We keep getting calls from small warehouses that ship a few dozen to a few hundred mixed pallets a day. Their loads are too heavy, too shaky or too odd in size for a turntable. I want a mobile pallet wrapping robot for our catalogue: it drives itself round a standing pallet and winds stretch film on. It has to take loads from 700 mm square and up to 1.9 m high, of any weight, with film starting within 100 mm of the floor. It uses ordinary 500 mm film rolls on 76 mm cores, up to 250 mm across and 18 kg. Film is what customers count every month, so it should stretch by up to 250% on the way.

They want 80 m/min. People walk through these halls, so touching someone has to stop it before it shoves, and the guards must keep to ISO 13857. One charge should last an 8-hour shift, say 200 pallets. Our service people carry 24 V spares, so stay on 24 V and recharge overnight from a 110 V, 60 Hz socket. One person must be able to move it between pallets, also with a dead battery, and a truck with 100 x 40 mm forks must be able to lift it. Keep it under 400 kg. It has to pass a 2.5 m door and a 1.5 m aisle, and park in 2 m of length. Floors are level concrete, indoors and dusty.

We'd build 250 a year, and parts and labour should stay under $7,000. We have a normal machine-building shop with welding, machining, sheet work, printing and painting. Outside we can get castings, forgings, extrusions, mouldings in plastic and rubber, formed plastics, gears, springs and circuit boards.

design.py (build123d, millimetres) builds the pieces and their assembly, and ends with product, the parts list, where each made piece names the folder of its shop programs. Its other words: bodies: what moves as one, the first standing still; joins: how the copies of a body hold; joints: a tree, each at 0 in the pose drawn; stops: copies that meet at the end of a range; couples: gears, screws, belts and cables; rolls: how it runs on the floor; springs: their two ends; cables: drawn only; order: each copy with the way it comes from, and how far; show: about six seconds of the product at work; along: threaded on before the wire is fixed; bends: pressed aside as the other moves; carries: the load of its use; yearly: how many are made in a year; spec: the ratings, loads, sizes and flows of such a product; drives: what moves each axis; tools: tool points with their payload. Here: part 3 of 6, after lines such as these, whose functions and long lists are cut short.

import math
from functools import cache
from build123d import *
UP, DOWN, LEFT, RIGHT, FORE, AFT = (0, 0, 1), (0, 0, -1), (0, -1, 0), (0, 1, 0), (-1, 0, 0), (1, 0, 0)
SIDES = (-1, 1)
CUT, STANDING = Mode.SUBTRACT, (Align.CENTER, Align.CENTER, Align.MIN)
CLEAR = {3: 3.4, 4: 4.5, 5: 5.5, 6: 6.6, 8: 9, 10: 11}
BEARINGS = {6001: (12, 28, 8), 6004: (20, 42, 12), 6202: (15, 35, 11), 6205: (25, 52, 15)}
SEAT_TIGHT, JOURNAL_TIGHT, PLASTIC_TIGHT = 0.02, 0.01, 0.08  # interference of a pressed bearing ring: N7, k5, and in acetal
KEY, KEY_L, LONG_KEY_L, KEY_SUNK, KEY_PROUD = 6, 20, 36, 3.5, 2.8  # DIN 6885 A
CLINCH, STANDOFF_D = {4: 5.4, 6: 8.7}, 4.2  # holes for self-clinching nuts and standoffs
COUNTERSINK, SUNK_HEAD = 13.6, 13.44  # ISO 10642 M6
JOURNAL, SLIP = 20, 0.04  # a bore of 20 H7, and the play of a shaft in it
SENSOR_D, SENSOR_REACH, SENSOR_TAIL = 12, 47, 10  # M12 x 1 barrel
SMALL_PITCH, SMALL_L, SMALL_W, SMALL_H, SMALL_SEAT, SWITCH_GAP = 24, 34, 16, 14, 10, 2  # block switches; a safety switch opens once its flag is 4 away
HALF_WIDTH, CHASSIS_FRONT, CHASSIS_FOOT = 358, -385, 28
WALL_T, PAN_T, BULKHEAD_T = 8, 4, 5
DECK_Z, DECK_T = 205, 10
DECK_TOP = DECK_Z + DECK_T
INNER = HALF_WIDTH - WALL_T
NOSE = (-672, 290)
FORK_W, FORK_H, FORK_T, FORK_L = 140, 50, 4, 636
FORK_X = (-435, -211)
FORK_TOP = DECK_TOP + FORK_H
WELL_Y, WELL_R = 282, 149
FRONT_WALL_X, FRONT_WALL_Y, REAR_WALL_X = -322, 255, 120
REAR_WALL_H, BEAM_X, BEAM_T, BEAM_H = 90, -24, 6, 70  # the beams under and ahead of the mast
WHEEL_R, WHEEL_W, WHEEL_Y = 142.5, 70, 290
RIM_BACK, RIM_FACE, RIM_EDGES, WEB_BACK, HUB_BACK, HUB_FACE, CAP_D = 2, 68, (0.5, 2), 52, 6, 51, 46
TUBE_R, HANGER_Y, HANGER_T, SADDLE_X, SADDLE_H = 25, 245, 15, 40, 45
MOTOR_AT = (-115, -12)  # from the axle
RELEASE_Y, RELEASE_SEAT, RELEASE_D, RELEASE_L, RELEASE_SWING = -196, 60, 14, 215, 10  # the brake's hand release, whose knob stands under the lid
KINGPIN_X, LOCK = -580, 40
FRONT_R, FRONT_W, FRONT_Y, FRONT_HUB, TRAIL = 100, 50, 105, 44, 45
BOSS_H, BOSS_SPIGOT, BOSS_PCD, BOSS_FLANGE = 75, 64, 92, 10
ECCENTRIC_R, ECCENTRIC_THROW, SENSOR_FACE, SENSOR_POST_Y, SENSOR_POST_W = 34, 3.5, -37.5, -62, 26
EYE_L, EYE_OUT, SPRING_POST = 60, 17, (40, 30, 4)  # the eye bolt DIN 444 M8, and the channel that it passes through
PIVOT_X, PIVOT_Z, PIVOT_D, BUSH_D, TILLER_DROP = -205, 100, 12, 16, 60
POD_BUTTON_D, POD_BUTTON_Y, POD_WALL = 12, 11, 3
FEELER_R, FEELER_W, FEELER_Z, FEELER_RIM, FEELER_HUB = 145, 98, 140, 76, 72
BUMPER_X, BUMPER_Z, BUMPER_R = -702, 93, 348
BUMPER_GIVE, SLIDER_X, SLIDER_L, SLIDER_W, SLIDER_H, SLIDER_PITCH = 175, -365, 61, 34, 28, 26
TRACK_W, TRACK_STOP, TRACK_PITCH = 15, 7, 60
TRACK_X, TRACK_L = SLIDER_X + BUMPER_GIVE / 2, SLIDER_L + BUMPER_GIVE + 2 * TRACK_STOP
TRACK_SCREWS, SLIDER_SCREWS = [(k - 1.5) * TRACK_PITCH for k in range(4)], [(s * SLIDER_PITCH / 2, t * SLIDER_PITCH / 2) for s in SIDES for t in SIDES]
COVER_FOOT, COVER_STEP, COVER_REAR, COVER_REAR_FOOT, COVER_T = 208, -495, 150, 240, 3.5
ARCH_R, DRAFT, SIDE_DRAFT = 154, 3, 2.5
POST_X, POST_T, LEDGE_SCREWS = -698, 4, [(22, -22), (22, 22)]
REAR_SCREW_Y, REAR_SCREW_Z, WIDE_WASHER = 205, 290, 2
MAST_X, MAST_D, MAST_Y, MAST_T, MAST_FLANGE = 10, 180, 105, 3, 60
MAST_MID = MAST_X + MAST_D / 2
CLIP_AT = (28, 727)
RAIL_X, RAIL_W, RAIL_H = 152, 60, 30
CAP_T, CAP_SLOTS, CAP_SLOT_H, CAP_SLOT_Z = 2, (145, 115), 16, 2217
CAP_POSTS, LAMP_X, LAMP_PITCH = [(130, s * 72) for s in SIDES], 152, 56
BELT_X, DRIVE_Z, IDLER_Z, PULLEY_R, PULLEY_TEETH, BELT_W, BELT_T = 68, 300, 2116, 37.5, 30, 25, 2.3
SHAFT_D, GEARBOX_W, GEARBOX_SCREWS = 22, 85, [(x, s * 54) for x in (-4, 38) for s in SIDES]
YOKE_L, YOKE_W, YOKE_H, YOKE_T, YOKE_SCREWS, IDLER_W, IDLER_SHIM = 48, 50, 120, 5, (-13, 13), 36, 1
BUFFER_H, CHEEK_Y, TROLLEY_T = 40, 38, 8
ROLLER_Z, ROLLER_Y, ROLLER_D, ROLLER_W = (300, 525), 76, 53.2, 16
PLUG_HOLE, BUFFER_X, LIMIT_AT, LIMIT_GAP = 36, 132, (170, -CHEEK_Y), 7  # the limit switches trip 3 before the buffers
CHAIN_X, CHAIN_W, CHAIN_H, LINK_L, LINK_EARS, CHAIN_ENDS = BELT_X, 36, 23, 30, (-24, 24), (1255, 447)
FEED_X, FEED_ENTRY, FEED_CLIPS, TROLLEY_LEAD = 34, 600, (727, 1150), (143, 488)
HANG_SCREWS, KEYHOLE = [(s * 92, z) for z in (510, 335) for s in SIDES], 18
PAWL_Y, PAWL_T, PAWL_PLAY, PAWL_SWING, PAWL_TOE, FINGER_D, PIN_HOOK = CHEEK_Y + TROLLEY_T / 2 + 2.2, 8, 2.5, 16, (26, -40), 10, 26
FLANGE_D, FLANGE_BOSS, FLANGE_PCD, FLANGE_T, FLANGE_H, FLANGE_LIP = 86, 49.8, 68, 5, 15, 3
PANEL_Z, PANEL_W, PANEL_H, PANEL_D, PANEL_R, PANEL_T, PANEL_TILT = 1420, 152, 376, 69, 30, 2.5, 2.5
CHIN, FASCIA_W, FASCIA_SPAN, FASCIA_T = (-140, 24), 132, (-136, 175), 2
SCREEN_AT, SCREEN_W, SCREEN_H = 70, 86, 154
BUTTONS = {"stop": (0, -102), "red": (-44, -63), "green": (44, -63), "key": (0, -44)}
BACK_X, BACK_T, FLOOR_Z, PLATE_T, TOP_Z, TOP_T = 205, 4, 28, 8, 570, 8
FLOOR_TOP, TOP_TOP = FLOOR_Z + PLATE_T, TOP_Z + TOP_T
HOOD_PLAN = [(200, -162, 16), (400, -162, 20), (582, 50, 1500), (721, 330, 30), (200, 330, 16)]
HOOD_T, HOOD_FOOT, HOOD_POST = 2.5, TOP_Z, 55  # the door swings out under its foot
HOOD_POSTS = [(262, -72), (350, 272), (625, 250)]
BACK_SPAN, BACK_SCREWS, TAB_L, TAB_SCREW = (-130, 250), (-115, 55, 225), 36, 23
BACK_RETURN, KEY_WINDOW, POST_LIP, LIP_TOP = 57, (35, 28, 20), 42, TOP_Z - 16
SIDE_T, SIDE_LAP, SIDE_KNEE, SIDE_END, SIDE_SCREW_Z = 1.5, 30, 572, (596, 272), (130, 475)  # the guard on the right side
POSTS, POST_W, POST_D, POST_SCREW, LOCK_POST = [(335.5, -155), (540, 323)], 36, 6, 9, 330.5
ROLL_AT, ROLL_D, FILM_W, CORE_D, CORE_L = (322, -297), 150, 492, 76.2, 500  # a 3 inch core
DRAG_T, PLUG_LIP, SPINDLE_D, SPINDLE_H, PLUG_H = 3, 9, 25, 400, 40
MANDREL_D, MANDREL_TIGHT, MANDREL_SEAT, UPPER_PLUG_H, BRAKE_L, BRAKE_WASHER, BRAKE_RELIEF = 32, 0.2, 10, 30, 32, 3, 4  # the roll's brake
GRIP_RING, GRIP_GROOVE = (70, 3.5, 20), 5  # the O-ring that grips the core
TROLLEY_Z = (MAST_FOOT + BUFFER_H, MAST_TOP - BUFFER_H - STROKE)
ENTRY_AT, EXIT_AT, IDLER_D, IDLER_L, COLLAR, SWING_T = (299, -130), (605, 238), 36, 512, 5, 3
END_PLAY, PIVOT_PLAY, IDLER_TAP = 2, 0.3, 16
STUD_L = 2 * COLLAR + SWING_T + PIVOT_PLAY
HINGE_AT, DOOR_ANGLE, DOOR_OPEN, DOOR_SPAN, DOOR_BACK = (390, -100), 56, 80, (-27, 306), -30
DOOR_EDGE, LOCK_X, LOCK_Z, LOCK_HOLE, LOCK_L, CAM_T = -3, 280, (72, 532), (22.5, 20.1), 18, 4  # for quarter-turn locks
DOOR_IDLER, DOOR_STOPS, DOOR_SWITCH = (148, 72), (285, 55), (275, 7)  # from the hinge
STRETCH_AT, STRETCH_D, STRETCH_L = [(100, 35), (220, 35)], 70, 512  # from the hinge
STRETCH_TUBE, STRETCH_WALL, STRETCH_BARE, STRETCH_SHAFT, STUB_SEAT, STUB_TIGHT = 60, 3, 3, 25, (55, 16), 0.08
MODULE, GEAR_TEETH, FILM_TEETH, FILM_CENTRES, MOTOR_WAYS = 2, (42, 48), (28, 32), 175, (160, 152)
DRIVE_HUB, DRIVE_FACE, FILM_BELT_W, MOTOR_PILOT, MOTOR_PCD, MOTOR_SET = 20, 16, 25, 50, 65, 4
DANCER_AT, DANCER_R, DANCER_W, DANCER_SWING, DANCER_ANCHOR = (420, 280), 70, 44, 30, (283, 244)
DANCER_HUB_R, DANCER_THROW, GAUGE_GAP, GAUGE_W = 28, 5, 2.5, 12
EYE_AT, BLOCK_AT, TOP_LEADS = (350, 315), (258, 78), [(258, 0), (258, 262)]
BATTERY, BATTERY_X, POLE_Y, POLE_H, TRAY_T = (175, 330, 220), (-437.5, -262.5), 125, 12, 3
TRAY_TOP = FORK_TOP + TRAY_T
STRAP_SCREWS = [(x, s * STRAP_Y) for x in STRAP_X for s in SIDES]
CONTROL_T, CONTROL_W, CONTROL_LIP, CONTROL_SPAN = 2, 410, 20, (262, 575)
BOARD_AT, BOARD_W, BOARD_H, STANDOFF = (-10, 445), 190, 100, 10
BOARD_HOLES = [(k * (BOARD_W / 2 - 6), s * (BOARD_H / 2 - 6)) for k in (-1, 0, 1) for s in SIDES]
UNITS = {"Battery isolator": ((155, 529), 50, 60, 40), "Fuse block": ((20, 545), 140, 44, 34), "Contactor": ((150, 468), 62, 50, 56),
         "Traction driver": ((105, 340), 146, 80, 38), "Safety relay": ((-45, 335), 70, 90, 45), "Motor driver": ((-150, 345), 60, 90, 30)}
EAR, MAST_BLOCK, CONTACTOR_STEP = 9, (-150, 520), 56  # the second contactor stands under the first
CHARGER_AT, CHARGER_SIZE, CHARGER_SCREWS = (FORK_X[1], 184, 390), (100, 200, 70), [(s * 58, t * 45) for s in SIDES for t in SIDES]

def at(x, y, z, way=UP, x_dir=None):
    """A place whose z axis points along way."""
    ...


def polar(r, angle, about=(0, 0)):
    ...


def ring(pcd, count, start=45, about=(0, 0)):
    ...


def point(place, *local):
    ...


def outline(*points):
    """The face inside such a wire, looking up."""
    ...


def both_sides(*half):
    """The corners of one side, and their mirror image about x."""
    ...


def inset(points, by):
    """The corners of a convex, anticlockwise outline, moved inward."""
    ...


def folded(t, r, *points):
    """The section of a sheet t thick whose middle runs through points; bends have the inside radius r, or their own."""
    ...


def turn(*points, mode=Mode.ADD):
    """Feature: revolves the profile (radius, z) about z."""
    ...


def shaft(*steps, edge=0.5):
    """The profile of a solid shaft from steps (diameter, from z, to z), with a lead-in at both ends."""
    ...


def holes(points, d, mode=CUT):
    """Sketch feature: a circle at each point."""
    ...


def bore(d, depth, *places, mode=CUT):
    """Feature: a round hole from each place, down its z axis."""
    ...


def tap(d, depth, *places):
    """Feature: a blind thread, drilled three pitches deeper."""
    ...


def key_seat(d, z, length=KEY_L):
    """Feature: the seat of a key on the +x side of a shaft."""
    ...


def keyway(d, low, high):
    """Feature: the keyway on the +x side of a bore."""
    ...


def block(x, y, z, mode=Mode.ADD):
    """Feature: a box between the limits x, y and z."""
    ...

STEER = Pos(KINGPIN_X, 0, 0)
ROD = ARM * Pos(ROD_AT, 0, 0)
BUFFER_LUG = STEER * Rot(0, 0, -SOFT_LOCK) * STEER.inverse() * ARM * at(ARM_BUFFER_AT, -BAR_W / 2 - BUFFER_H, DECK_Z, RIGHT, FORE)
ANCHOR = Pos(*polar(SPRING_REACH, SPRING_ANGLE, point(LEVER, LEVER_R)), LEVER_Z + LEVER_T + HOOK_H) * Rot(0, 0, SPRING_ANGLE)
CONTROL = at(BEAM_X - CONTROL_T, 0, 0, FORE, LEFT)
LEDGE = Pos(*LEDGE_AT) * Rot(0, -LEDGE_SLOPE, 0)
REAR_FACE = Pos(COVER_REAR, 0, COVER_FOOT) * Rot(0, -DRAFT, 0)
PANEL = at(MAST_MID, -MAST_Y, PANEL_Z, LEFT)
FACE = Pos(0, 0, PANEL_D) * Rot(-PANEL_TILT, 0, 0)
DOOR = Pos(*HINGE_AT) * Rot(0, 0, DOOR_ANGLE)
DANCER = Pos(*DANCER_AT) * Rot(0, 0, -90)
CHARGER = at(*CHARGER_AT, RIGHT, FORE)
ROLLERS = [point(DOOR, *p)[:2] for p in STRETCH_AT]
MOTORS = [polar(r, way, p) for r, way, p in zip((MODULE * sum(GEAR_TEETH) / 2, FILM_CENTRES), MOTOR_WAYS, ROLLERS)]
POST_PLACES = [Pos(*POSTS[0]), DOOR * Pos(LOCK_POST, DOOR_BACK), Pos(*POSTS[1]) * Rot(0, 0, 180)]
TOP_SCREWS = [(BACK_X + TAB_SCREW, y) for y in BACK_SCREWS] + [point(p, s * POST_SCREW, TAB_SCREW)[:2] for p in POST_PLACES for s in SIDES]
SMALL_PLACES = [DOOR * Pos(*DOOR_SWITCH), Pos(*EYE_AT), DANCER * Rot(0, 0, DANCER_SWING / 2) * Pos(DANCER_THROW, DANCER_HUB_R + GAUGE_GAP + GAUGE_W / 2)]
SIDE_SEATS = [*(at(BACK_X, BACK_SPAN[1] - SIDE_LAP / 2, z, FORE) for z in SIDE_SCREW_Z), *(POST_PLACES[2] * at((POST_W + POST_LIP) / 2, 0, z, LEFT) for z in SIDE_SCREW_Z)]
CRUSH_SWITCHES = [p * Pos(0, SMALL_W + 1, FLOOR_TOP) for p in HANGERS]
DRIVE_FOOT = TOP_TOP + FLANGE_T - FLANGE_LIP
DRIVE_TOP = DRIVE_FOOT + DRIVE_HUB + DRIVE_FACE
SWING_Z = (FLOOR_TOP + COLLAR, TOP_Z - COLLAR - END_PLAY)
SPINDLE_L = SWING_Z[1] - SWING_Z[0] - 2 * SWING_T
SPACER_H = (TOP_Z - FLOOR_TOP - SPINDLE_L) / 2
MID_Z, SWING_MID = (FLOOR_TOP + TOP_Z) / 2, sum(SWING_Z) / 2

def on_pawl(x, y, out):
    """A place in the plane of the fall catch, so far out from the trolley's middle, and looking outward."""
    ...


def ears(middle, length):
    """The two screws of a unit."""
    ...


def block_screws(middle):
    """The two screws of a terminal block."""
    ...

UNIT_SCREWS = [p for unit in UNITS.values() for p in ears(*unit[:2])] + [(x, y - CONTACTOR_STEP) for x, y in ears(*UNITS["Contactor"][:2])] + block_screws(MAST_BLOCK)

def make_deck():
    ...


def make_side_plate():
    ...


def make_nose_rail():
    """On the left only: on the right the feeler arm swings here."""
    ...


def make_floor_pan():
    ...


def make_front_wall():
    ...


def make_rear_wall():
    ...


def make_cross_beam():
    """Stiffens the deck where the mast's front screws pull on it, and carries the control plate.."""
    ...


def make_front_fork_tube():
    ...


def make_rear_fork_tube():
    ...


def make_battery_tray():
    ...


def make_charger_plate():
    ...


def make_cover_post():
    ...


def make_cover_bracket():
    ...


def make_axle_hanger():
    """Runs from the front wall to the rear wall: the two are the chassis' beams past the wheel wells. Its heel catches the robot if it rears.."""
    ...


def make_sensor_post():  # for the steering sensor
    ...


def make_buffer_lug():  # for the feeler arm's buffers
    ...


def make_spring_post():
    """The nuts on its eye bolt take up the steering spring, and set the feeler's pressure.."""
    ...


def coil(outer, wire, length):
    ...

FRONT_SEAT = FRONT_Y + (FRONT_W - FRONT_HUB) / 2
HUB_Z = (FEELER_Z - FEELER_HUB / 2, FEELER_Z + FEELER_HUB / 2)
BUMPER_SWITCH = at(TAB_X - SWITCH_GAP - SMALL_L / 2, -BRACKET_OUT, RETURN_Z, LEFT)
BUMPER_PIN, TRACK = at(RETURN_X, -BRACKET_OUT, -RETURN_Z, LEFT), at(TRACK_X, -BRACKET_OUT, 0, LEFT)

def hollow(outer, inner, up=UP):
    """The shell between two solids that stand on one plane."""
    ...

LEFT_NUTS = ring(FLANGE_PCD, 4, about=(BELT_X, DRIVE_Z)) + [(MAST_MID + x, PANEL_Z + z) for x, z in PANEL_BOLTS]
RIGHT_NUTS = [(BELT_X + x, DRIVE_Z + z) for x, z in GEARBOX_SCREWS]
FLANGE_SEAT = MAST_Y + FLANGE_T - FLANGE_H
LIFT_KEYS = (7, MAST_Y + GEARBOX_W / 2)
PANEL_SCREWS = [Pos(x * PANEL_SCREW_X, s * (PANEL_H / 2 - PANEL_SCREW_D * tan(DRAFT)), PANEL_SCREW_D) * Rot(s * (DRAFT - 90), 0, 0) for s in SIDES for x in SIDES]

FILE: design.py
def tabbed_wall(t):
    """The section of a wall that stands on the bottom plate, with a tab under the top plate."""
    return folded(t, 1.5 * t, (t / 2, FLOOR_TOP), (t / 2, TOP_Z - t / 2), (TAB_L, TOP_Z - t / 2))


def make_carriage_wall():
    """It is hung by its keyholes on the two upper screws, half driven. Its left edge turns back to the entry idler, with a window for the lower screw.."""
    side, (x, length, height) = BACK_SPAN[0] - 2 * BACK_T, KEY_WINDOW
    with BuildPart() as wall:
        extrude(Plane.XZ.offset(-BACK_SPAN[1]) * tabbed_wall(BACK_T), BACK_SPAN[1] - BACK_SPAN[0])
        extrude(Pos(0, 0, FLOOR_TOP) * folded(BACK_T, 1.5 * BACK_T, (BACK_T / 2, 0), (BACK_T / 2, side), (BACK_RETURN, side)), LIP_TOP - FLOOR_TOP)
        with BuildSketch(Plane.XZ.offset(-side)):
            with Locations((x, HANG_SCREWS[2][1])):
                RectangleRounded(length, height, 3)
        extrude(amount=BACK_T, both=True, mode=CUT)
        with BuildSketch(Plane.YZ):
            holes(HANG_SCREWS[2:], CLEAR[8], Mode.ADD)
            for y, z in HANG_SCREWS[:2]:
                with Locations((y, z - (KEYHOLE + 0.4) / 2)):
                    SlotCenterToCenter(KEYHOLE - 0.4, CLEAR[8], rotation=90)
                holes([(y, z - KEYHOLE)], KEYHOLE, Mode.ADD)
            holes([(0, TROLLEY_LEAD[1])], PLUG_HOLE, Mode.ADD)
        extrude(amount=BACK_T, mode=CUT)
        bore(CLINCH[6], BACK_T, *(at(TAB_SCREW, y, TOP_Z) for y in BACK_SCREWS), *(Pos(-BACK_X, 0) * p for p in SIDE_SEATS[:2]))
    return wall.part


def make_carriage_gusset():
    with BuildPart() as gusset:
        with BuildSketch(Plane.XZ):
            add(outline((0, FLOOR_TOP + 18), (18, FLOOR_TOP), (150, FLOOR_TOP), (150, FLOOR_TOP + 12, 6), (50, TROLLEY_Z[0], 200), (20, TOP_Z - 30, 6), (0, TOP_Z - 30)))
        extrude(amount=BACK_T / 2, both=True)
    return gusset.part


def make_carriage_post():
    """Its lip closes the gap to the door's hinge, or to the exit idler, or takes the side guard."""
    with BuildPart() as post:
        extrude(Plane.YZ * tabbed_wall(POST_D), POST_W / 2, both=True)
        block((POST_W / 2, POST_W / 2 + POST_LIP), (0, POST_D), (FLOOR_TOP, LIP_TOP))
        block((POST_W / 2 + POST_D, POST_W / 2 + POST_LIP), (0, POST_D), (LIP_TOP, TOP_Z - 4))
        bore(CLINCH[6], POST_D, *(at(s * POST_SCREW, TAB_SCREW, TOP_Z) for s in SIDES), *(POST_PLACES[2].inverse() * p for p in SIDE_SEATS[2:]))
    return post.part


def make_side_guard():
    """Closes the carriage from its wall round to the exit idler."""
    front, side, low, high = BACK_X - SIDE_T / 2, POSTS[1][1] + SIDE_T / 2, FLOOR_TOP + 2, TOP_Z - 2
    with BuildPart() as guard:
        extrude(Pos(0, 0, low) * folded(SIDE_T, SIDE_T, (front, BACK_SPAN[1] - SIDE_LAP), (front, side), (SIDE_KNEE, side), SIDE_END), high - low)
        with BuildSketch(Plane.XZ.offset(-side)):
            with Locations((EYE_AT[0], TOP_Z)):
                RectangleRounded(SMALL_L + 6, 2 * SMALL_H + 6, 3)
        extrude(amount=SIDE_T, both=True, mode=CUT)
        bore(CLEAR[6], SIDE_T, *(p * Pos(0, 0, SIDE_T) for p in SIDE_SEATS))
    return guard.part


HOOD_TOP = TOP_TOP + HOOD_POST + WIDE_WASHER + HOOD_T


@cache
def hood_form(wall):
    with BuildPart() as form:
        extrude(Pos(0, 0, HOOD_FOOT) * outline(*inset(HOOD_PLAN, wall)), HOOD_TOP - HOOD_FOOT - wall, taper=DRAFT)
        fillet(form.edges().group_by(Axis.Z)[-1], 9 - wall)
    return form.part.solid()


def make_hood():
    with BuildPart() as hood:
        add(hollow(hood_form(0), hood_form(HOOD_T)))
        bore(CLEAR[6], HOOD_T, *(at(*p, HOOD_TOP) for p in HOOD_POSTS))
    return hood.part


def swing_section(back, reach):
    """A channel that turns between the two plates."""
    low, high = SWING_Z[0] + SWING_T / 2, SWING_Z[1] - SWING_T / 2
    return folded(SWING_T, SWING_T, (reach, low), (back + SWING_T / 2, low), (back + SWING_T / 2, high), (reach, high))


def lock_section(play):
    with BuildSketch() as section:
        Circle((LOCK_HOLE[0] - play) / 2)
        Rectangle(LOCK_HOLE[1] - play, LOCK_HOLE[1] - play, mode=Mode.INTERSECT)
    return section.sketch


def make_door():
    """It is pulled open by the wing knobs of its locks."""
    with BuildPart() as door:
        extrude(Plane.YZ * swing_section(DOOR_BACK, 100), 320, both=True)
        with BuildSketch():
            add(outline((DOOR_SPAN[0], DOOR_BACK - 1), (DOOR_SPAN[1], DOOR_BACK - 1), (DOOR_SPAN[1], DOOR_EDGE, 4), (184, DOOR_EDGE, 6), (DOOR_IDLER[0] + 14, DOOR_IDLER[1] + 16, 12),
                        (DOOR_IDLER[0] - 17, DOOR_IDLER[1] + 12, 12), (146, DOOR_EDGE, 6), (45, DOOR_EDGE, 6), (28, 32, 10), (DOOR_SPAN[0], 32, 10)))
            holes([(0, 0)], PIVOT_D + 0.3)
            holes([DOOR_IDLER], CLEAR[6])
        extrude(amount=TOP_Z, mode=Mode.INTERSECT)
        with BuildSketch(Plane.XZ):
            with Locations((DOOR_IDLER[0], MID_Z)):
                with GridLocations(24, 215, 6, 2):
                    SlotOverall(190, 8, rotation=90)
        extrude(amount=-DOOR_BACK, mode=CUT)
        for z in LOCK_Z:
            extrude(Plane.XZ * Pos(LOCK_X, z) * lock_section(0), -DOOR_BACK, mode=CUT)
    return door.part


def make_dancer():
    with BuildPart() as dancer:
        extrude(Plane.XZ * swing_section(-24, 100), DANCER_W, both=True)
        with BuildSketch():
            add(outline(*both_sides((-25, DANCER_W / 2), (10, DANCER_W / 2, 30), (DANCER_R + 14, 14, 11))))
            holes([(DANCER_THROW, 0)], 2 * DANCER_HUB_R, Mode.ADD)
            holes([(0, 0)], PIVOT_D + 0.3)
            holes([(DANCER_R, 0)], CLEAR[6])
        extrude(amount=TOP_Z, mode=Mode.INTERSECT)
    return dancer.part


def make_pivot_stud():  # for door and dancer
    with BuildPart() as stud:
        turn(*shaft((20, 0, COLLAR), (PIVOT_D, COLLAR, STUD_L), edge=0.4))
        bore(6, STUD_L, at(0, 0, STUD_L))
    return stud.part


def make_idler_tube():
    seat, width = BEARINGS[6001][1] - SEAT_TIGHT, BEARINGS[6001][2]
    end = IDLER_L / 2
    with BuildPart() as tube:
        turn(*both_sides((13, end - width), (seat / 2, end - width), (seat / 2, end - 0.4), (seat / 2 + 0.4, end), (IDLER_D / 2, end)))
    return tube.part


def make_idler_spindle():
    d, _, width = BEARINGS[6001]
    end, seat = SPINDLE_L / 2, IDLER_L / 2 - width
    with BuildPart() as spindle:
        turn(*shaft((d + JOURNAL_TIGHT, -end, -seat), (15, -seat, seat), (d + JOURNAL_TIGHT, seat, end), edge=0.4))
        tap(6, IDLER_TAP, at(0, 0, end), at(0, 0, -end, DOWN))
    return spindle.part


def make_idler_spacer():
    with BuildPart() as spacer:
        turn((CLEAR[6] / 2, 0), (8, 0), (8, SPACER_H), (CLEAR[6] / 2, SPACER_H))
    return spacer.part


STRETCH_SEAT = (FLOOR_Z - FLANGE_T + FLANGE_H + 0.5, TOP_TOP + FLANGE_T - FLANGE_H)  # the upper bearing locates the roller
DRIVE_KEY = (DRIVE_FOOT + DRIVE_TOP) / 2
TUBE_END = STRETCH_L / 2 + STRETCH_BARE


def make_lower_stub():
    end = MID_Z - TUBE_END
    with BuildPart() as stub:
        turn(*shaft((JOURNAL + JOURNAL_TIGHT, STRETCH_SEAT[0] - 12, STRETCH_SEAT[0]), (STRETCH_SHAFT, STRETCH_SEAT[0], end), (STUB_SEAT[0] + STUB_TIGHT, end, end + STUB_SEAT[1])))
    return stub.part


def make_drive_stub():
    end = MID_Z + TUBE_END
    with BuildPart() as stub:
        turn(*shaft((STUB_SEAT[0] + STUB_TIGHT, end - STUB_SEAT[1], end), (STRETCH_SHAFT, end, STRETCH_SEAT[1]), (JOURNAL + JOURNAL_TIGHT, STRETCH_SEAT[1], DRIVE_FOOT - 0.5),
                    (JOURNAL - SLIP, DRIVE_FOOT - 0.5, DRIVE_TOP - 0.5)))
        key_seat(JOURNAL, DRIVE_KEY)
        tap(8, 18, at(0, 0, DRIVE_TOP - 0.5))
    return stub.part


def make_stretch_tube():
    """The stubs are pressed in once the rubber is on.."""
    r, seat, floor = STRETCH_TUBE / 2, STUB_SEAT[0] / 2, TUBE_END - STUB_SEAT[1]
    with BuildPart() as tube:
        turn(*both_sides((r - STRETCH_WALL, floor), (seat, floor), (seat, TUBE_END - 0.4), (seat + 0.4, TUBE_END), (r, TUBE_END)))
    return tube.part


def make_stretch_sleeve():
    """Vulcanised onto the tube.."""
    with BuildPart() as sleeve:
        turn(*both_sides((STRETCH_TUBE / 2, STRETCH_L / 2), (STRETCH_D / 2, STRETCH_L / 2, 1.5)))
    return sleeve.part


BACKLASH = 0.15


def gear_outline(teeth):
    """Involute teeth of 20 degrees, one on +x."""
    pitch = MODULE * teeth / 2
    base, root, tip = pitch * math.cos(math.radians(20)), pitch - 1.25 * MODULE, pitch + MODULE
    involute = lambda r: math.tan(math.acos(min(base / r, 1))) - math.acos(min(base / r, 1))
    half = lambda r: math.degrees((math.pi * MODULE - 2 * BACKLASH) / 4 / pitch + involute(pitch) - involute(r))
    edges, step = [], 360 / teeth
    for k in range(teeth):
        rising, falling = ([polar(r, k * step + s * half(r)) for r in (root, pitch - 0.5, tip)[::-s]] for s in SIDES)
        edges += [Edge.make_three_point_arc(*rising), Edge.make_line(rising[-1], falling[0]), Edge.make_three_point_arc(*falling),
                  Edge.make_line(falling[-1], polar(root, (k + 1) * step - half(root)))]
    return Face(Wire(edges))

def gear(teeth):
    height = DRIVE_HUB + DRIVE_FACE
    with BuildPart() as wheel:
        extrude(Pos(0, 0, DRIVE_HUB) * gear_outline(teeth), DRIVE_FACE)
        turn((0, 0), (13.4, 0), (16, 2.6), (16, DRIVE_HUB), (0, DRIVE_HUB))
        turn((0, 0), (JOURNAL / 2 + 0.5, 0), (JOURNAL / 2, 0.5), (JOURNAL / 2, height), (0, height), mode=CUT)
        keyway(JOURNAL, 0, height)
    return wheel.part


def make_motor_gear():
    return gear(GEAR_TEETH[0])


def make_roller_gear():
    return gear(GEAR_TEETH[1])


def make_drag_disc():
    """The roll's lower plug turns on it and drags."""
    return coil(92, (92 - CLEAR[10]) / 2, DRAG_T)


BRAKE_THREAD = (SPINDLE_H + UPPER_PLUG_H + 24, SPINDLE_H + UPPER_PLUG_H + 64)


def make_roll_spindle():
    """The nut on its top sets the roll's brake.."""
    relief = BRAKE_THREAD[0] - BRAKE_RELIEF
    with BuildPart() as spindle:
        turn(*shaft((SPINDLE_D, 0, SPINDLE_H - 2), (JOURNAL, SPINDLE_H - 2, relief), (9.4, relief, BRAKE_THREAD[0]), (12, *BRAKE_THREAD), edge=1))
        tap(10, 22, at(0, 0, 0, DOWN))
    return spindle.part


def make_lower_plug():
    r, seat, root = CORE_D / 2 - 0.15, (MANDREL_D - MANDREL_TIGHT) / 2, GRIP_RING[0] / 2
    low, high = (GRIP_RING[2] + s * GRIP_GROOVE / 2 for s in SIDES)
    with BuildPart() as plug:
        turn((SPINDLE_D / 2 + 0.1, 0), (45, 0), (45, PLUG_LIP), (r, PLUG_LIP), (r, low), (root, low), (root, high), (r, high), (r, PLUG_H - 12), (r - 4, PLUG_H),
             (seat + 0.5, PLUG_H), (seat, PLUG_H - 0.5), (seat, PLUG_H - MANDREL_SEAT), (SPINDLE_D / 2 + 0.1, PLUG_H - MANDREL_SEAT))
    return plug.part


def make_upper_plug():
    r, seat = CORE_D / 2 - 0.15, (MANDREL_D - MANDREL_TIGHT) / 2
    with BuildPart() as plug:
        turn((seat + 0.5, 0), (r, 0), (r, 12), (r - 4, UPPER_PLUG_H), (JOURNAL / 2 + 0.1, UPPER_PLUG_H), (JOURNAL / 2 + 0.1, MANDREL_SEAT), (seat, MANDREL_SEAT), (seat, 0.5))
    return plug.part


MANDREL_L = SPINDLE_H - PLUG_H + 2 * MANDREL_SEAT


def make_roll_tube():
    """Joins the two plugs, and hands the brake spring's push down.."""
    return coil(MANDREL_D, 2, MANDREL_L)


# ======================================================================== Standard parts
def hexagon(flats, low, high, mode=Mode.ADD):
    """Feature: a hexagonal prism."""
    with BuildSketch(Plane.XY.offset(low)) as section:
        RegularPolygon(flats / 2, 6, major_radius=False)
    extrude(section.sketch, high - low, mode=mode)


def shank(d, length):
    return [(0, -length), (d / 2 - 0.12 * min(d, 5), -length), (d / 2, 0.12 * min(d, 5) - length), (d / 2, 0)]


@cache
def cap_screw(d, length):  # ISO 4762
    r, key = {3: (2.75, 2.5), 4: (3.5, 3), 5: (4.25, 4), 6: (5, 5), 8: (6.5, 6), 10: (8, 8)}[d]
    with BuildPart() as screw:
        turn(*shank(d, length), (r, 0), (r, 0.9 * d), (r - 0.1 * d, d), (0, d))
        hexagon(key, 0.45 * d, d, CUT)
    return screw.part


@cache
def button_screw(d, length):  # ISO 7380
    r, key = {4: (3.8, 2.5), 5: (4.75, 3), 6: (5.25, 4), 8: (7, 5), 10: (8.75, 6)}[d]
    with BuildPart() as screw:
        turn(*shank(d, length), (r, 0), (r, 0.08 * d), (0.9 * r, 0.24 * d), (0.68 * r, 0.43 * d), (0.42 * r, 0.55 * d), (0, 0.55 * d))
        hexagon(key, 0.22 * d, d, CUT)
    return screw.part


@cache
def sunk_screw(length):  # ISO 10642 M6
    with BuildPart() as screw:
        turn(*shank(6, length)[:-1], (3, 3 - SUNK_HEAD / 2), (SUNK_HEAD / 2, 0), (0, 0))
        hexagon(4, -2.5, 0, CUT)
    return screw.part


@cache
def hex_bolt(length):  # ISO 4017 M8
    with BuildPart() as bolt:
        turn(*shank(8, length), (0, 0))
        hexagon(13, 0, 5.3)
    return bolt.part


@cache
def tapping_screw(d, length):
    with BuildPart() as screw:
        turn((0, -length), (0.1 * d, -length), (d / 2, 0.8 * d - length), (d / 2, 0), (0.95 * d, 0), (0.95 * d, 0.48 * d), (0.64 * d, 0.83 * d), (0, 0.83 * d))
    return screw.part


@cache
def set_screw():  # ISO 4026 M6 x 8
    with BuildPart() as screw:
        turn(*shank(6, 8), (0, 0))
        hexagon(3, -3.1, 0, CUT)
    return screw.part


@cache
def nut(d, locking=True):  # ISO 7040, ISO 4032, and M12 x 1 of ISO 4035
    flats, body, height = {6: (10, 5.2, 7), 8: (13, 6.8, 9.2), 12: (18, 6, 6), 20: (30, 18, 24)}[d]
    with BuildPart() as part:
        hexagon(flats, 0, body)
        if locking:
            turn((0, body), (0.47 * flats, body), (0.4 * flats, height), (0, height))
        bore(d, height, at(0, 0, height))
    return part.part


def brake_nut():  # ISO 7040 M12
    with BuildPart() as part:
        hexagon(18, 0, 10.8)
        turn((0, 10.8), (8.5, 10.8), (7.2, 14.4), (0, 14.4))
        bore(12, 14.4, at(0, 0, 14.4))
    return part.part


def eye_bolt():  # DIN 444 LB M8
    with BuildPart() as bolt:
        turn(*shank(8, EYE_L), (0, 0))
        bore(18, 9, at(0, 4.5, 0, RIGHT), mode=Mode.ADD)
        bore(8, 9, at(0, 4.5, 0, RIGHT))
    return bolt.part


def o_ring(hole, cord):
    with BuildPart() as part:
        Torus((hole + cord) / 2, cord / 2)
    return part.part


@cache
def washer(hole, outer, thickness):
    return coil(outer, (outer - hole) / 2, thickness)


@cache
def clinch_nut(d):
    r, height = {4: (3.95, 2), 6: (5.5, 4)}[d]
    with BuildPart() as part:
        turn((d / 2, -0.9), (CLINCH[d] / 2, -0.9), (CLINCH[d] / 2, 0), (r, 0), (r, height), (d / 2, height))
    return part.part


@cache
def e_clip():  # DIN 6799 9
    with BuildPart() as clip:
        turn((4.5, 0), (9.25, 0), (9.25, 1.1), (4.5, 1.1))
        block((0, 10), (-3.8, 3.8), (0, 1.1), mode=CUT)
    return clip.part


@cache
def parallel_key(length):
    """As it lies in a shaft along z, with its underside on x = 0."""
    with BuildPart() as key:
        with BuildSketch(Plane.YZ):
            SlotOverall(length, KEY, rotation=90)
        extrude(amount=KEY)
    return key.part


@cache
def inner_ring(size):
    d, outer, width = BEARINGS[size]
    return coil(d + 0.32 * (outer - d), 0.16 * (outer - d), width)


@cache
def outer_ring(size):
    d, outer, width = BEARINGS[size]
    return coil(outer, 0.34 * (outer - d) - 0.3, width)


@cache
def shaft_collar():  # DIN 705 A 20
    with BuildPart() as collar:
        add(washer(JOURNAL, 32, 14))
        bore(6, 8, at(16, 0, 7, AFT))
    return collar.part


@cache
def hex_spacer(length):  # M6, male and female
    with BuildPart() as spacer:
        hexagon(10, 0, length)
        turn(*shank(6, 8), (0, 0))
        bore(6, 14, at(0, 0, length))
    return spacer.part


# ======================================================================== Bought units
HALF_SHAFT = (130, WHEEL_Y + HUB_BACK, WHEEL_Y + HUB_FACE - 0.5)
WHEEL_KEY = WHEEL_Y + (HUB_BACK + HUB_FACE) / 2


def transaxle():
    with BuildPart() as case:
        bore(2 * TUBE_R, 2 * WELL_Y, at(0, WELL_Y, 0, RIGHT), mode=Mode.ADD)
        with BuildSketch(Plane.XZ.offset(-20)):
            Circle(58)
            holes([MOTOR_AT], 96, mode=Mode.ADD)
            add(outline((-2, 57), (MOTOR_AT[0], MOTOR_AT[1] + 47), (MOTOR_AT[0], MOTOR_AT[1] - 47), (-2, -57)))
        extrude(amount=-80)
        with Locations(at(MOTOR_AT[0], 20, MOTOR_AT[1], LEFT)):  # motor, brake, encoder cap
            add(Solid.revolve(Plane.XZ * outline((0, 0), (56, 0), (56, 14), (52, 14), (52, 170), (55, 170), (55, 190), (42, 190), (42, 228), (26, 228), (26, 240), (0, 240)), 360, Axis.Z))
        bore(25.1, WELL_Y - HALF_SHAFT[0], *(at(0, s * WELL_Y, 0, (0, s, 0)) for s in SIDES))
    return case.part


def brake_lever():
    """The yoke of the hand release, which tilts about x on the brake, with a stud for its rod.."""
    with BuildPart() as lever:
        with BuildSketch(Plane.XZ):
            Circle(48)
            with Locations((0, -6)):
                Rectangle(100, 60, align=(Align.CENTER, Align.MIN), mode=Mode.INTERSECT)
            Rectangle(16, RELEASE_SEAT, align=(Align.CENTER, Align.MIN))
            Circle(43.5, mode=CUT)
        extrude(amount=5, both=True)
        bore(8, 4, *(at(s * 46.05, 0, 0, (s, 0, 0)) for s in SIDES), mode=Mode.ADD)
        bore(8, 14, at(0, 0, RELEASE_SEAT + 14), mode=Mode.ADD)
    return lever.part


def half_shaft():
    with BuildPart() as axle:
        turn(*shaft((25, HALF_SHAFT[0] + 0.1, HALF_SHAFT[1]), (JOURNAL - SLIP, *HALF_SHAFT[1:])))
        key_seat(JOURNAL, WHEEL_KEY, LONG_KEY_L)
        bore(8, 20, at(0, 0, HALF_SHAFT[2]))
    return axle.part


def hub_bore(length):
    """The bore of a hub for two 6004 bearings, from z = 0."""
    seat, width = BEARINGS[6004][1] - SEAT_TIGHT, BEARINGS[6004][2]
    return [(seat / 2, length), (seat / 2, length - width), (seat / 2 - 2.5, length - width), (seat / 2 - 2.5, width), (seat / 2, width), (seat / 2, 0)]


def front_wheel():
    middle = FRONT_HUB / 2
    with BuildPart() as wheel:
        turn(*hub_bore(FRONT_HUB), (30, 0), (32, middle - 5, 4), (62, middle - 5, 4), (64, 0), (72, 0), (72, FRONT_HUB), (64, FRONT_HUB), (62, middle + 5, 4), (32, middle + 5, 4), (30, FRONT_HUB))
        with PolarLocations(47, 6):
            Box(36, 6, FRONT_HUB - 4, align=STANDING)
    return wheel.part


def front_tyre():
    low = (FRONT_HUB - FRONT_W) / 2
    with BuildPart() as tyre:
        turn((72, low), (FRONT_R, low, 8), (FRONT_R, low + FRONT_W, 8), (72, low + FRONT_W))
    return tyre.part


def feeler_rim():
    middle, lip = FEELER_HUB / 2, FEELER_W / 2 - 4
    dish = [(26, 2), (58, 2, 8), (66, lip - 10, 6), (FEELER_RIM - 2, lip - 6, 3), (FEELER_RIM - 2, lip), (FEELER_RIM, lip)]
    with BuildPart() as rim:
        turn(*hub_bore(FEELER_HUB), (26, 0), *((r, middle - z, *f) for r, z, *f in dish), *((r, middle + z, *f) for r, z, *f in dish[::-1]), (26, FEELER_HUB))
    return rim.part


def feeler_tyre():
    half, tread, blocks = FEELER_W / 2, 4, 48
    grooves = [p for z in (9, 27) for p in ((FEELER_R, z - 1.5), (FEELER_R - tread, z - 1.5), (FEELER_R - tread, z + 1.5), (FEELER_R, z + 1.5))]
    with BuildPart() as tyre:
        turn(*both_sides(*grooves, (FEELER_R, half - 2, 12), (105, half, 30), (FEELER_RIM, half - 6)))
        with PolarLocations(FEELER_R, blocks):
            Box(2 * tread - 1, 4, FEELER_W, mode=CUT)
    return tyre.part


def rod_knob():
    with BuildPart() as knob:
        turn(*shank(8, 14), (12, 0), (15.5, 38, 5), (0, 38))
    return knob.part


def bumper_rail():
    """Tapped from its back, with a stop at each end.."""
    with BuildPart() as rail:
        Box(TRACK_L, TRACK_W, TRACK_W, align=STANDING)
        with Locations(*((s * (TRACK_L - TRACK_STOP) / 2, 0) for s in SIDES)):
            Box(TRACK_STOP, 24, 22, align=STANDING)
        bore(5, 8, *(at(x, 0, 0, DOWN) for x in TRACK_SCREWS))
    return rail.part


def bumper_slider():  # its balls run in grooves of the rail
    with BuildPart() as slider:
        block((-SLIDER_L / 2, SLIDER_L / 2), (-SLIDER_W / 2, SLIDER_W / 2), (4.3, SLIDER_H))
        Box(SLIDER_L, TRACK_W + 0.1, TRACK_W + 0.05, align=STANDING, mode=CUT)
        bore(4, 7, *(at(*p, SLIDER_H) for p in SLIDER_SCREWS))
    return slider.part


def pod_button():
    r = POD_BUTTON_D / 2
    with BuildPart() as button:
        turn((0, -22), (r, -22), (r, -POD_WALL - 3), (8, -POD_WALL - 3), (8, -POD_WALL), (r, -POD_WALL), (r, 0), (8.5, 0), (8.5, 2), (6, 2), (6, 4, 1), (0, 4))
    return button.part


def proximity_switch():
    with BuildPart() as switch:
        turn(*shaft((SENSOR_D, -SENSOR_REACH, SENSOR_TAIL)))
    return switch.part


WORM_AT = (-42, 48)


def lift_gearmotor():
    """Flange on y = 0, output along +y, motor upright.."""
    with BuildPart() as case:
        with BuildSketch(Plane.XZ):
            add(outline(*both_sides((-40, 62, 6), (48, 62, 6))))
            holes(GEARBOX_SCREWS, CLEAR[6])
        extrude(amount=-8)
        bore(94, GEARBOX_W - 2, at(0, GEARBOX_W - 2, 0, RIGHT), mode=Mode.ADD)
        with Locations((*WORM_AT, 0)):  # worm, adaptor, motor, brake and encoder
            add(Solid.revolve(Plane.XZ * outline((0, -48), (22, -48), (22, 74), (42, 74), (42, 86), (38, 86), (38, 205), (34, 205), (34, 245), (0, 245)), 360, Axis.Z))
        bore(35.1, GEARBOX_W, at(0, GEARBOX_W, 0, RIGHT))
    return case.part


def lift_output():
    with BuildPart() as sleeve:
        turn((JOURNAL / 2, 7), (17.5, 7), (17.5, GEARBOX_W), (JOURNAL / 2, GEARBOX_W))
        keyway(JOURNAL, 7, GEARBOX_W)
    return sleeve.part


def belt_teeth(r, teeth, groove, low, high):
    """Feature: a ring of HTD teeth."""
    with BuildSketch(Plane.XY.offset(low)) as section:
        Circle(r)
        holes(ring(2 * r - 0.4 * groove, teeth, 180 / teeth), groove)
    extrude(section.sketch, high - low)


GRUB_Z = 21


def lift_pulley():
    half = BELT_W / 2 + 1.5
    with BuildPart() as pulley:
        belt_teeth(PULLEY_R, PULLEY_TEETH, 5.1, -half, half)
        turn((0, -half - 1.5), (PULLEY_R + 4, -half - 1.5), (PULLEY_R + 4, -half), (0, -half))
        turn((0, half), (PULLEY_R + 4, half), (PULLEY_R + 4, half + 1.5), (22, half + 1.5), (22, 29), (0, 29))
        bore(SHAFT_D, 50, at(0, 0, 29))
        keyway(SHAFT_D, -half - 1.5, 29)
        bore(6, 10, at(22, 0, GRUB_Z, AFT))
    return pulley.part


def belt(radii, centres, thickness, width):
    """A belt round two wheels on the x axis. Its teeth are left off"""
    lean = math.degrees(math.acos((radii[0] - radii[1]) / centres))

    def loop(grow):
        (a, b, c), (d, e, f) = ([polar(r + grow, angle, (x, 0)) for angle in angles] for r, x, angles in zip(radii, (0, centres), ((lean, 180, -lean), (-lean, 0, lean))))
        return Wire([Edge.make_three_point_arc(a, b, c), Edge.make_line(c, d), Edge.make_three_point_arc(d, e, f), Edge.make_line(f, a)])

    with BuildPart() as band:
        extrude(Face(loop(thickness), [loop(0)]), width / 2, both=True)
    return band.part


def film_radius(teeth):
    return teeth * 5 / math.pi / 2 - 0.57


def film_pulley(teeth):
    r, height = film_radius(teeth), DRIVE_HUB + DRIVE_FACE
    low = height - FILM_BELT_W - 2
    with BuildPart() as pulley:
        belt_teeth(r, teeth, 3.1, low, height - 1)
        turn((0, 0), (13.4, 0), (16, 2.6), (16, low - 1), (r + 3, low - 1), (r + 3, low), (0, low))
        turn((0, height - 1), (r + 3, height - 1), (r + 3, height), (0, height))
        bore(JOURNAL, height, at(0, 0, height))
        keyway(JOURNAL, 0, height)
    return pulley.part


def film_motor():
    """Planetary head, motor and encoder cap, hanging from z = 0.."""
    with BuildPart() as case:
        turn((12.55, 4), (MOTOR_PILOT / 2, 4), (MOTOR_PILOT / 2, 0), (40.5, 0), (40.5, -72), (36, -72), (36, -80), (38.5, -80), (38.5, -205), (28, -205), (28, -228), (0, -228), (0, -30), (12.55, -30))
        bore(6, 12, *(at(*p, 0) for p in ring(MOTOR_PCD, 4)))
    return case.part


def film_motor_shaft():
    with BuildPart() as axle:
        turn(*shaft((25, TOP_Z - 29.9, DRIVE_FOOT), (JOURNAL - SLIP, DRIVE_FOOT, DRIVE_TOP - 0.5)))
        key_seat(JOURNAL, DRIVE_KEY)
        bore(8, 20, at(0, 0, DRIVE_TOP - 0.5))
    return axle.part


def buffer():
    with BuildPart() as part:
        turn(*shank(8, 8), (15, 0), (15, BUFFER_H, 3), (0, BUFFER_H))
    return part.part


LOOM_CLIP, FEED_CLIP = (14, 24, 8.5), (21, 0, 20)  # bore, and its place from the screw


def cable_clip(d, reach, height):
    """A loop on a foot with a captive nut.."""
    with BuildPart() as clip:
        block((-8, max(reach, 8)), (-8, 8), (0, 1.5))
        bore(14, 9, at(0, 0, 9), mode=Mode.ADD)
        bore(d + 3, 16, at(reach, 8, height, RIGHT), mode=Mode.ADD)
        bore(d, 16, at(reach, 8, height, RIGHT))
        bore(8, 8, at(0, 0, 8))
    return clip.part


def chain_end(hole, ear):
    """The end link of the drag chain, with two ears for its screws.."""
    with BuildPart() as link:
        with BuildSketch():
            RectangleRounded(LINK_EARS[1] - LINK_EARS[0] + 12, LINK_L, 3)
            holes([(x, 0) for x in LINK_EARS], hole)
        extrude(amount=ear)
        block((-CHAIN_W / 2, CHAIN_W / 2), (-LINK_L / 2, LINK_L / 2), (0, CHAIN_H))
        block((4 - CHAIN_W / 2, CHAIN_W / 2 - 4), (-LINK_L / 2, LINK_L / 2), (3, CHAIN_H - 3), mode=CUT)
    return link.part


def door_lock():  # M22 x 1.5 with flats
    with BuildPart() as housing:
        extrude(lock_section(0.5), -LOCK_L)
        turn((0, 0), (14, 0), (14, 4, 2), (0, 4))
        bore(12.1, LOCK_L + 4, at(0, 0, 4))
    return housing.part


def door_lock_nut():
    with BuildPart() as part:
        hexagon(27, 0, 4)
        bore(22, 4, at(0, 0, 4))
    return part.part


def lock_knob():
    """Wing knob and spindle, with a square for the cam.."""
    with BuildPart() as knob:
        turn((0, -LOCK_L - 0.1), (6, -LOCK_L - 0.1), (6, 4.1), (10, 4.1), (10, 8), (0, 8))
        extrude(Plane.XZ * outline((-18, 22, 5), (18, 22, 5), (10, 8), (-10, 8)), 3, both=True)
        block((-4, 4), (-4, 4), (-LOCK_L - CAM_T, -LOCK_L))
        bore(6, 14, at(0, 0, -LOCK_L - CAM_T, DOWN))
    return knob.part


def lock_cam():
    """Cranked, and turns behind the post.."""
    root, tip = -LOCK_L - 0.1 - CAM_T / 2, -POST_D - 0.1 - CAM_T / 2
    with BuildPart() as cam:
        extrude(Plane.XZ * folded(CAM_T, 2, (-9, root), (19, root), (27, tip), (45, tip)), 9.5, both=True)
        block((-4, 4), (-4, 4), (root - CAM_T, root + CAM_T), mode=CUT)
    return cam.part


def cable_bush(hole):
    r = hole / 2
    with BuildPart() as bush:
        turn((r - 2.5, -8), (r - 0.5, -8), (r, -7), (r, 0), (r + 2, 0), (r + 2, 1.6), (r - 2.5, 1.6, 1))
    return bush.part


def lamp():
    with BuildPart() as part:
        with BuildSketch():
            SlotOverall(LAMP_PITCH + 12, 12)
            holes([(s * LAMP_PITCH / 2, 0) for s in SIDES], CLEAR[4])
        extrude(amount=3)
        turn((0, 0), (21, 0), (21, 30, 8), (0, 30))
    return part.part


def touchscreen():
    with BuildPart() as screen:
        with BuildSketch(Plane.XY.offset(-PANEL_T)):
            RectangleRounded(SCREEN_W, SCREEN_H, 3)
        extrude(amount=PANEL_T + FASCIA_T)
        block((-52, 52), (-88, 88), (-PANEL_T - 28, -PANEL_T))
    return screen.part


def operator(*head, lug=FASCIA_T):
    """A 22 mm operator, seated on z = 0, with a lug against turning."""
    with BuildPart() as part:
        turn((0, -24), (11, -24), (11, 0), *head)
        block((-1.5, 1.5), (0, 12.7), (0.2 - lug, 0))
    return part.part


def push_button():
    return operator((14.5, 0), (14.5, 7, 2), (11.5, 7), (11.5, 5), (10.5, 5), (10.5, 9, 1.5), (0, 9))


def key_switch():
    with BuildPart() as switch:
        add(operator((14.5, 0), (14.5, 8, 2), (9, 8), (9, 11), (0, 11)))
        block((-9, 9), (-1.2, 1.2), (11, 30))
    return switch.part


STOP_RING_H, STOP_RING_T = 8, 1


def stop_button():
    return operator((14, 0), (14, 16), (19, 16), (19, 29, 6), (0, 31), lug=FASCIA_T + STOP_RING_T)


def stop_ring():
    """A cup: with its floor, fascia and housing, the stop clamps 5.5 of the 6 that it takes."""
    with BuildPart() as collar:
        turn((11.1, 0), (25, 0), (25, 3), (20, STOP_RING_H), (14.4, STOP_RING_H), (14.4, STOP_RING_T), (11.1, STOP_RING_T))
        block((-1.6, 1.6), (0, 13), (0, STOP_RING_T), mode=CUT)
    return collar.part


def contact_block():
    with BuildPart() as part:
        turn((0, 0), (15, 0), (15, -10), (0, -10))
        block((-14, 14), (-14, 14), (-44, -10))
        bore(22, 22, at(0, 0, 0))
    return part.part


def battery():
    length, width, height = BATTERY
    with BuildPart() as cell:
        with BuildSketch():
            RectangleRounded(length - 0.5, width, 8)
        extrude(amount=height)
        bore(18, POLE_H, *(at(0, s * POLE_Y, height + POLE_H) for s in SIDES), mode=Mode.ADD)
        bore(8, POLE_H + 2, *(at(0, s * POLE_Y, height + POLE_H) for s in SIDES))
    return cell.part


def pole_terminal(height):
    """A lug and its screw in a cap that covers the pole.."""
    with BuildPart() as cap:
        turn(*shank(8, 10), (9.5, 0), (9.5, 1 - POLE_H), (13, 1 - POLE_H), (13, height, 3), (0, height))
    return cap.part


def charger():
    width, length, depth = CHARGER_SIZE
    with BuildPart() as unit:
        with BuildSketch():
            RectangleRounded(width + 30, length, 4)
            holes(CHARGER_SCREWS, CLEAR[4])
        extrude(amount=3)
        block((-width / 2, width / 2), (-length / 2, length / 2), (0, depth - 8))
        with Locations((0, 0, depth - 8)):
            with GridLocations(12, 1, 8, 1):
                Box(3, length - 20, 8, align=STANDING)
        block((-12.3, 12.3), (length / 2 - 17, length / 2), (8, 24.5), mode=CUT)  # IEC 60320 C14 inlet
    return unit.part


def control_unit(length, height, depth):
    """A case on a base with two ears, and a terminal strip along its lower edge.."""
    with BuildPart() as unit:
        with BuildSketch():
            RectangleRounded(length + 2 * EAR + 12, height, 4)
            holes(ears((0, 0), length), CLEAR[4])
        extrude(amount=3)
        block((-length / 2, length / 2), (14 - height / 2, height / 2), (0, depth))
        block((4 - length / 2, length / 2 - 4), (-height / 2, 14 - height / 2), (0, 22))
    return unit.part


def battery_isolator():
    _, length, height, depth = UNITS["Battery isolator"]
    with BuildPart() as switch:
        add(control_unit(length, height, depth))
        bore(36, 6, at(0, 7, depth + 6), mode=Mode.ADD)
        block((-5, 5), (-11, 25), (depth, depth + 22))
    return switch.part


def small_sensor(width):
    with BuildPart() as sensor:
        with BuildSketch():
            RectangleRounded(SMALL_L, width, 1)
            holes([(s * SMALL_PITCH / 2, 0) for s in SIDES], CLEAR[4])
        extrude(amount=SMALL_H)
        bore(7.6, SMALL_H - SMALL_SEAT, *(at(s * SMALL_PITCH / 2, 0, SMALL_H) for s in SIDES))
    return sensor.part


def terminal_block():
    with BuildPart() as base:
        with BuildSketch():
            Rectangle(16, 96)
            holes(block_screws((0, 0)), CLEAR[4])
        extrude(amount=3)
        block((-19, 19), (-34, 34), (0, 26))
        block((-8, 8), (-31, 31), (16, 26), mode=CUT)
        block((8, 11), (20, 26), (16, 26), mode=CUT)
    return base.part


def terminal_plug():  # keyed
    with BuildPart() as plug:
        block((-8, 8), (-31, 31), (16, 26))
        block((8, 11), (20, 26), (16, 26))
        block((-11, 11), (-31, 31), (26, 44))
    return plug.part


def film_core():
    return coil(CORE_D + 12, 6, CORE_L)


def film():
    return coil(ROLL_D, (ROLL_D - CORE_D - 12) / 2, FILM_W)


# ======================================================================== Assembly
WHEELS = [at(0, 0, WHEEL_R, (0, s, 0)) for s in SIDES]
FRONT_WHEELS = [STEER * at(TRAIL, s * FRONT_SEAT, FRONT_R, (0, s, 0)) for s in SIDES]
BUMPER = Pos(BUMPER_X, 0, BUMPER_Z)
BRACKETS = [Pos(0, 0, BUMPER_Z) * Rot(angle, 0, 0) for angle in (0, 180)]
SLIDERS = [p * TRACK * Pos(-BUMPER_GIVE / 2, 0) for p in BRACKETS]
SAFETY_SWITCHES = [*CRUSH_SWITCHES, *(p * BUMPER_SWITCH for p in BRACKETS)]
LIFT = at(BELT_X, 0, DRIVE_Z, RIGHT)
YOKE = at(BELT_X, 0, IDLER_Z, LEFT)
PAWL_COLLAR = on_pawl(0, 0, PAWL_Y + PAWL_T + 0.3) * Rot(0, 0, -90)
TROLLEY_ROLLERS = [at(RAIL_X, s * ROLLER_Y, z, (0, s, 0)) for z in ROLLER_Z for s in SIDES]
FLANGES = [at(BELT_X, -MAST_Y, DRIVE_Z, LEFT), *(at(*p, FLOOR_Z, DOWN) for p in ROLLERS), *(at(*p, TOP_TOP) for p in ROLLERS)]
ROLLER_PLACES = [Pos(*p) * Rot(0, 0, angle) for p, angle in zip(ROLLERS, (MOTOR_WAYS[0] + 180 / GEAR_TEETH[1], 0))]
MOTOR_PLACES = [Pos(*p) * Rot(0, 0, angle) for p, angle in zip(MOTORS, (MOTOR_WAYS[0] + 180, 0))]
MOTOR_SEATS = [Pos(*p) * Rot(0, 0, way + 45) for p, way in zip(MOTORS, MOTOR_WAYS)]
# The film runs from the roll over the entry idler, slow roller, door idler, fast roller, dancer and exit idler.
IDLERS = [(*ENTRY_AT, MID_Z), point(DOOR, *DOOR_IDLER, SWING_MID), point(DANCER, DANCER_R, 0, SWING_MID), (*EXIT_AT, MID_Z)]
LOCKS = [DOOR * at(LOCK_X, DOOR_BACK, z, LEFT) for z in LOCK_Z]
IDLER_SEATS = [at(x, y, z + s * IDLER_L / 2, (0, 0, -s)) for x, y, z in IDLERS for s in SIDES]
PIVOTS = (HINGE_AT, DANCER_AT)
CLIPS = [at(CLIP_AT[0], MAST_T - MAST_Y, CLIP_AT[1], RIGHT), *(at(FEED_X, MAST_Y - MAST_T, z, LEFT) for z in FEED_CLIPS)]
CHAIN_LINKS = [at(CHAIN_X, y, z, LEFT) for y, z in zip((MAST_Y - MAST_T, -CHEEK_Y - TROLLEY_T / 2), CHAIN_ENDS)]
EYE_BOLT = ANCHOR * Rot(0, -90, 0)
POLES = [at(x, s * POLE_Y, TRAY_TOP + BATTERY[2] + POLE_H) for x in BATTERY_X for s in SIDES]
TERMINAL_BLOCKS = [Pos(*BLOCK_AT, TOP_TOP), CONTROL * Pos(*MAST_BLOCK)]
ROLL = Pos(*ROLL_AT, FLOOR_TOP + DRAG_T)
BRAKE = ROLL * Pos(0, 0, SPINDLE_H + UPPER_PLUG_H)
BOARD_POSTS = [CONTROL * Pos(BOARD_AT[0] + x, BOARD_AT[1] + y) for x, y in BOARD_HOLES]
GUARD_SWITCH, EYE, GAUGE = (p * at(0, 0, TOP_Z, DOWN) for p in SMALL_PLACES)
COVER_SEATS = [*(LEDGE * Pos(*p) for p in LEDGE_SCREWS), *(REAR_FACE * at(0, s * REAR_SCREW_Y, REAR_SCREW_Z - COVER_FOOT, AFT) for s in SIDES)]
SHELL_SEATS = [p * Pos(0, 0, 0.1) for p in (*COVER_SEATS, *(at(*p, HOOD_TOP) for p in HOOD_POSTS))]
CAP_WINDOWS = [at(MAST_MID + x * (MAST_D / 2 - CAP_T), y * (MAST_Y - CAP_T), CAP_SLOT_Z, (x, y, 0)) for x, y in ((-1, 0), (1, 0), (0, -1), (0, 1))]
# Shaft ends that carry a washer and a screw: rear wheels, front wheels, feeler, lift shaft, stretch rollers, film motors.
SHAFT_ENDS = [*(p * Pos(0, 0, WHEEL_Y + HUB_FACE) for p in WHEELS), *(p * Pos(0, 0, FRONT_HUB) for p in FRONT_WHEELS), ROD * at(0, 0, HUB_Z[0], DOWN),
              LIFT * at(0, 0, -FLANGE_SEAT - BEARINGS[6004][2], DOWN), LIFT * Pos(0, 0, MAST_Y + GEARBOX_W), *(at(*p, DRIVE_TOP) for p in ROLLERS + MOTORS)]
LONG_KEYS = [*(p * Pos(JOURNAL / 2 - KEY_SUNK, 0, WHEEL_KEY) for p in WHEELS), *(LIFT * Pos(d / 2 - KEY_SUNK, 0, z) for d, z in zip((SHAFT_D, JOURNAL), LIFT_KEYS))]
KEYS = [p * Pos(JOURNAL / 2 - KEY_SUNK, 0, DRIVE_KEY) for p in ROLLER_PLACES + MOTOR_PLACES]
# Seats of the 6004 bearings: front wheels, feeler wheel, flanges.
SEATS_6004 = [*(p * Pos(0, 0, z) for p in FRONT_WHEELS for z in (0, FRONT_HUB - 12)), *(ROD * Pos(0, 0, z) for z in (HUB_Z[0], HUB_Z[1] - 12)),
              *(p * Pos(0, 0, FLANGE_T - FLANGE_H) for p in FLANGES)]
SEATS_6001 = [*(YOKE * at(0, 0, s * IDLER_W / 2, (0, 0, -s)) for s in SIDES), *IDLER_SEATS]
SEATS_6205 = [STEER * Pos(0, 0, z) for z in (DECK_Z, DECK_Z + BOSS_H - BEARINGS[6205][2])]

# Self-clinching nuts, each with the sheet that it is pressed into.
CLINCHED = {
    "Clinch nut": [*(("Battery tray-1", at(*p, FORK_TOP, DOWN)) for p in STRAP_SCREWS),
                   *((sheet, p * at(0, 0, -COVER_T - POST_T, DOWN)) for sheet, p in zip(("Cover post-1", "Cover post-1", "Cover bracket-1", "Cover bracket-2"), COVER_SEATS)),
                   *(("Left mast-1", at(x, MAST_T - MAST_Y, z, RIGHT)) for x, z in LEFT_NUTS), *(("Right mast-1", at(x, MAST_Y - MAST_T, z, LEFT)) for x, z in RIGHT_NUTS),
                   *(("Carriage wall-1", at(*p, TOP_Z - BACK_T, DOWN)) for p in TOP_SCREWS[:3]),
                   *((f"Carriage post-{k // 2 + 1}", at(*p, TOP_Z - POST_D, DOWN)) for k, p in enumerate(TOP_SCREWS[3:])),
                   *((sheet, p * at(0, 0, -t, DOWN)) for p, (sheet, t) in zip(SIDE_SEATS, 2 * [("Carriage wall-1", BACK_T)] + 2 * [("Carriage post-3", POST_D)]))],
    "Small clinch nut": [*(("Control plate-1", CONTROL * at(*p, -CONTROL_T, DOWN)) for p in UNIT_SCREWS),
                         *(("Panel bracket-1", PANEL * p * at(0, 0, -PANEL_T - 2.005, DOWN)) for p in PANEL_SCREWS)],
}


def button(name, lift=FASCIA_T):
    return PANEL * FACE * Pos(*BUTTONS[name], lift)


def placed(places, piece):
    return [place * piece for place in places]


def on_plate(name, drop=0):
    return CONTROL * Pos(*UNITS[name][0]) * Pos(0, -drop) * control_unit(*UNITS[name][1:])


if __name__ == "__main__":
    assembly = Compound(children=[
        Pos(0, 0, DECK_Z) * make_deck(),  # Deck-1
        *placed([Pos(0, s * (HALF_WIDTH - WALL_T / 2), 0) for s in SIDES], make_side_plate()),  # Side plate
        Pos(NOSE[0], -NOSE[1], DECK_Z) * Rot(0, 0, math.degrees(math.atan2(NOSE[1] - INNER, CHASSIS_FRONT - NOSE[0]))) * make_nose_rail(),  # Nose rail-1
        Pos(0, 0, CHASSIS_FOOT) * make_floor_pan(),  # Floor pan-1
        Pos(FRONT_WALL_X, 0, DECK_Z) * make_front_wall(),  # Front wall-1
        Pos(REAR_WALL_X, 0, DECK_Z) * make_rear_wall(),  # Rear wall-1
        Pos(BEAM_X, 0, DECK_TOP) * make_cross_beam(),  # Cross beam-1
        Pos(FORK_X[0], 0, DECK_TOP + FORK_H / 2) * make_front_fork_tube(),  # Front fork tube-1
        Pos(FORK_X[1], 0, DECK_TOP + FORK_H / 2) * make_rear_fork_tube(),  # Rear fork tube-1
        Pos(0, 0, FORK_TOP) * make_battery_tray(),  # Battery tray-1
        CHARGER * make_charger_plate(),  # Charger plate-1
        Location() * make_cover_post(),  # Cover post-1
        *placed([Pos(0, s * REAR_SCREW_Y, 0) for s in SIDES], make_cover_bracket()),  # Cover bracket
        *placed([Pos(0, s * HANGER_Y, WHEEL_R) for s in SIDES], make_axle_hanger()),  # Axle hanger
        Pos(0, 0, DECK_TOP - ANCHOR.position.Z) * ANCHOR * Pos(EYE_OUT + SPRING_POST[2], 0) * Rot(0, 0, 90) * make_spring_post(),  # Spring post-1
        Pos(KINGPIN_X, SENSOR_POST_Y, DECK_TOP) * make_sensor_post(),  # Sensor post-1
        BUFFER_LUG * make_buffer_lug(),  # Buffer lug-1
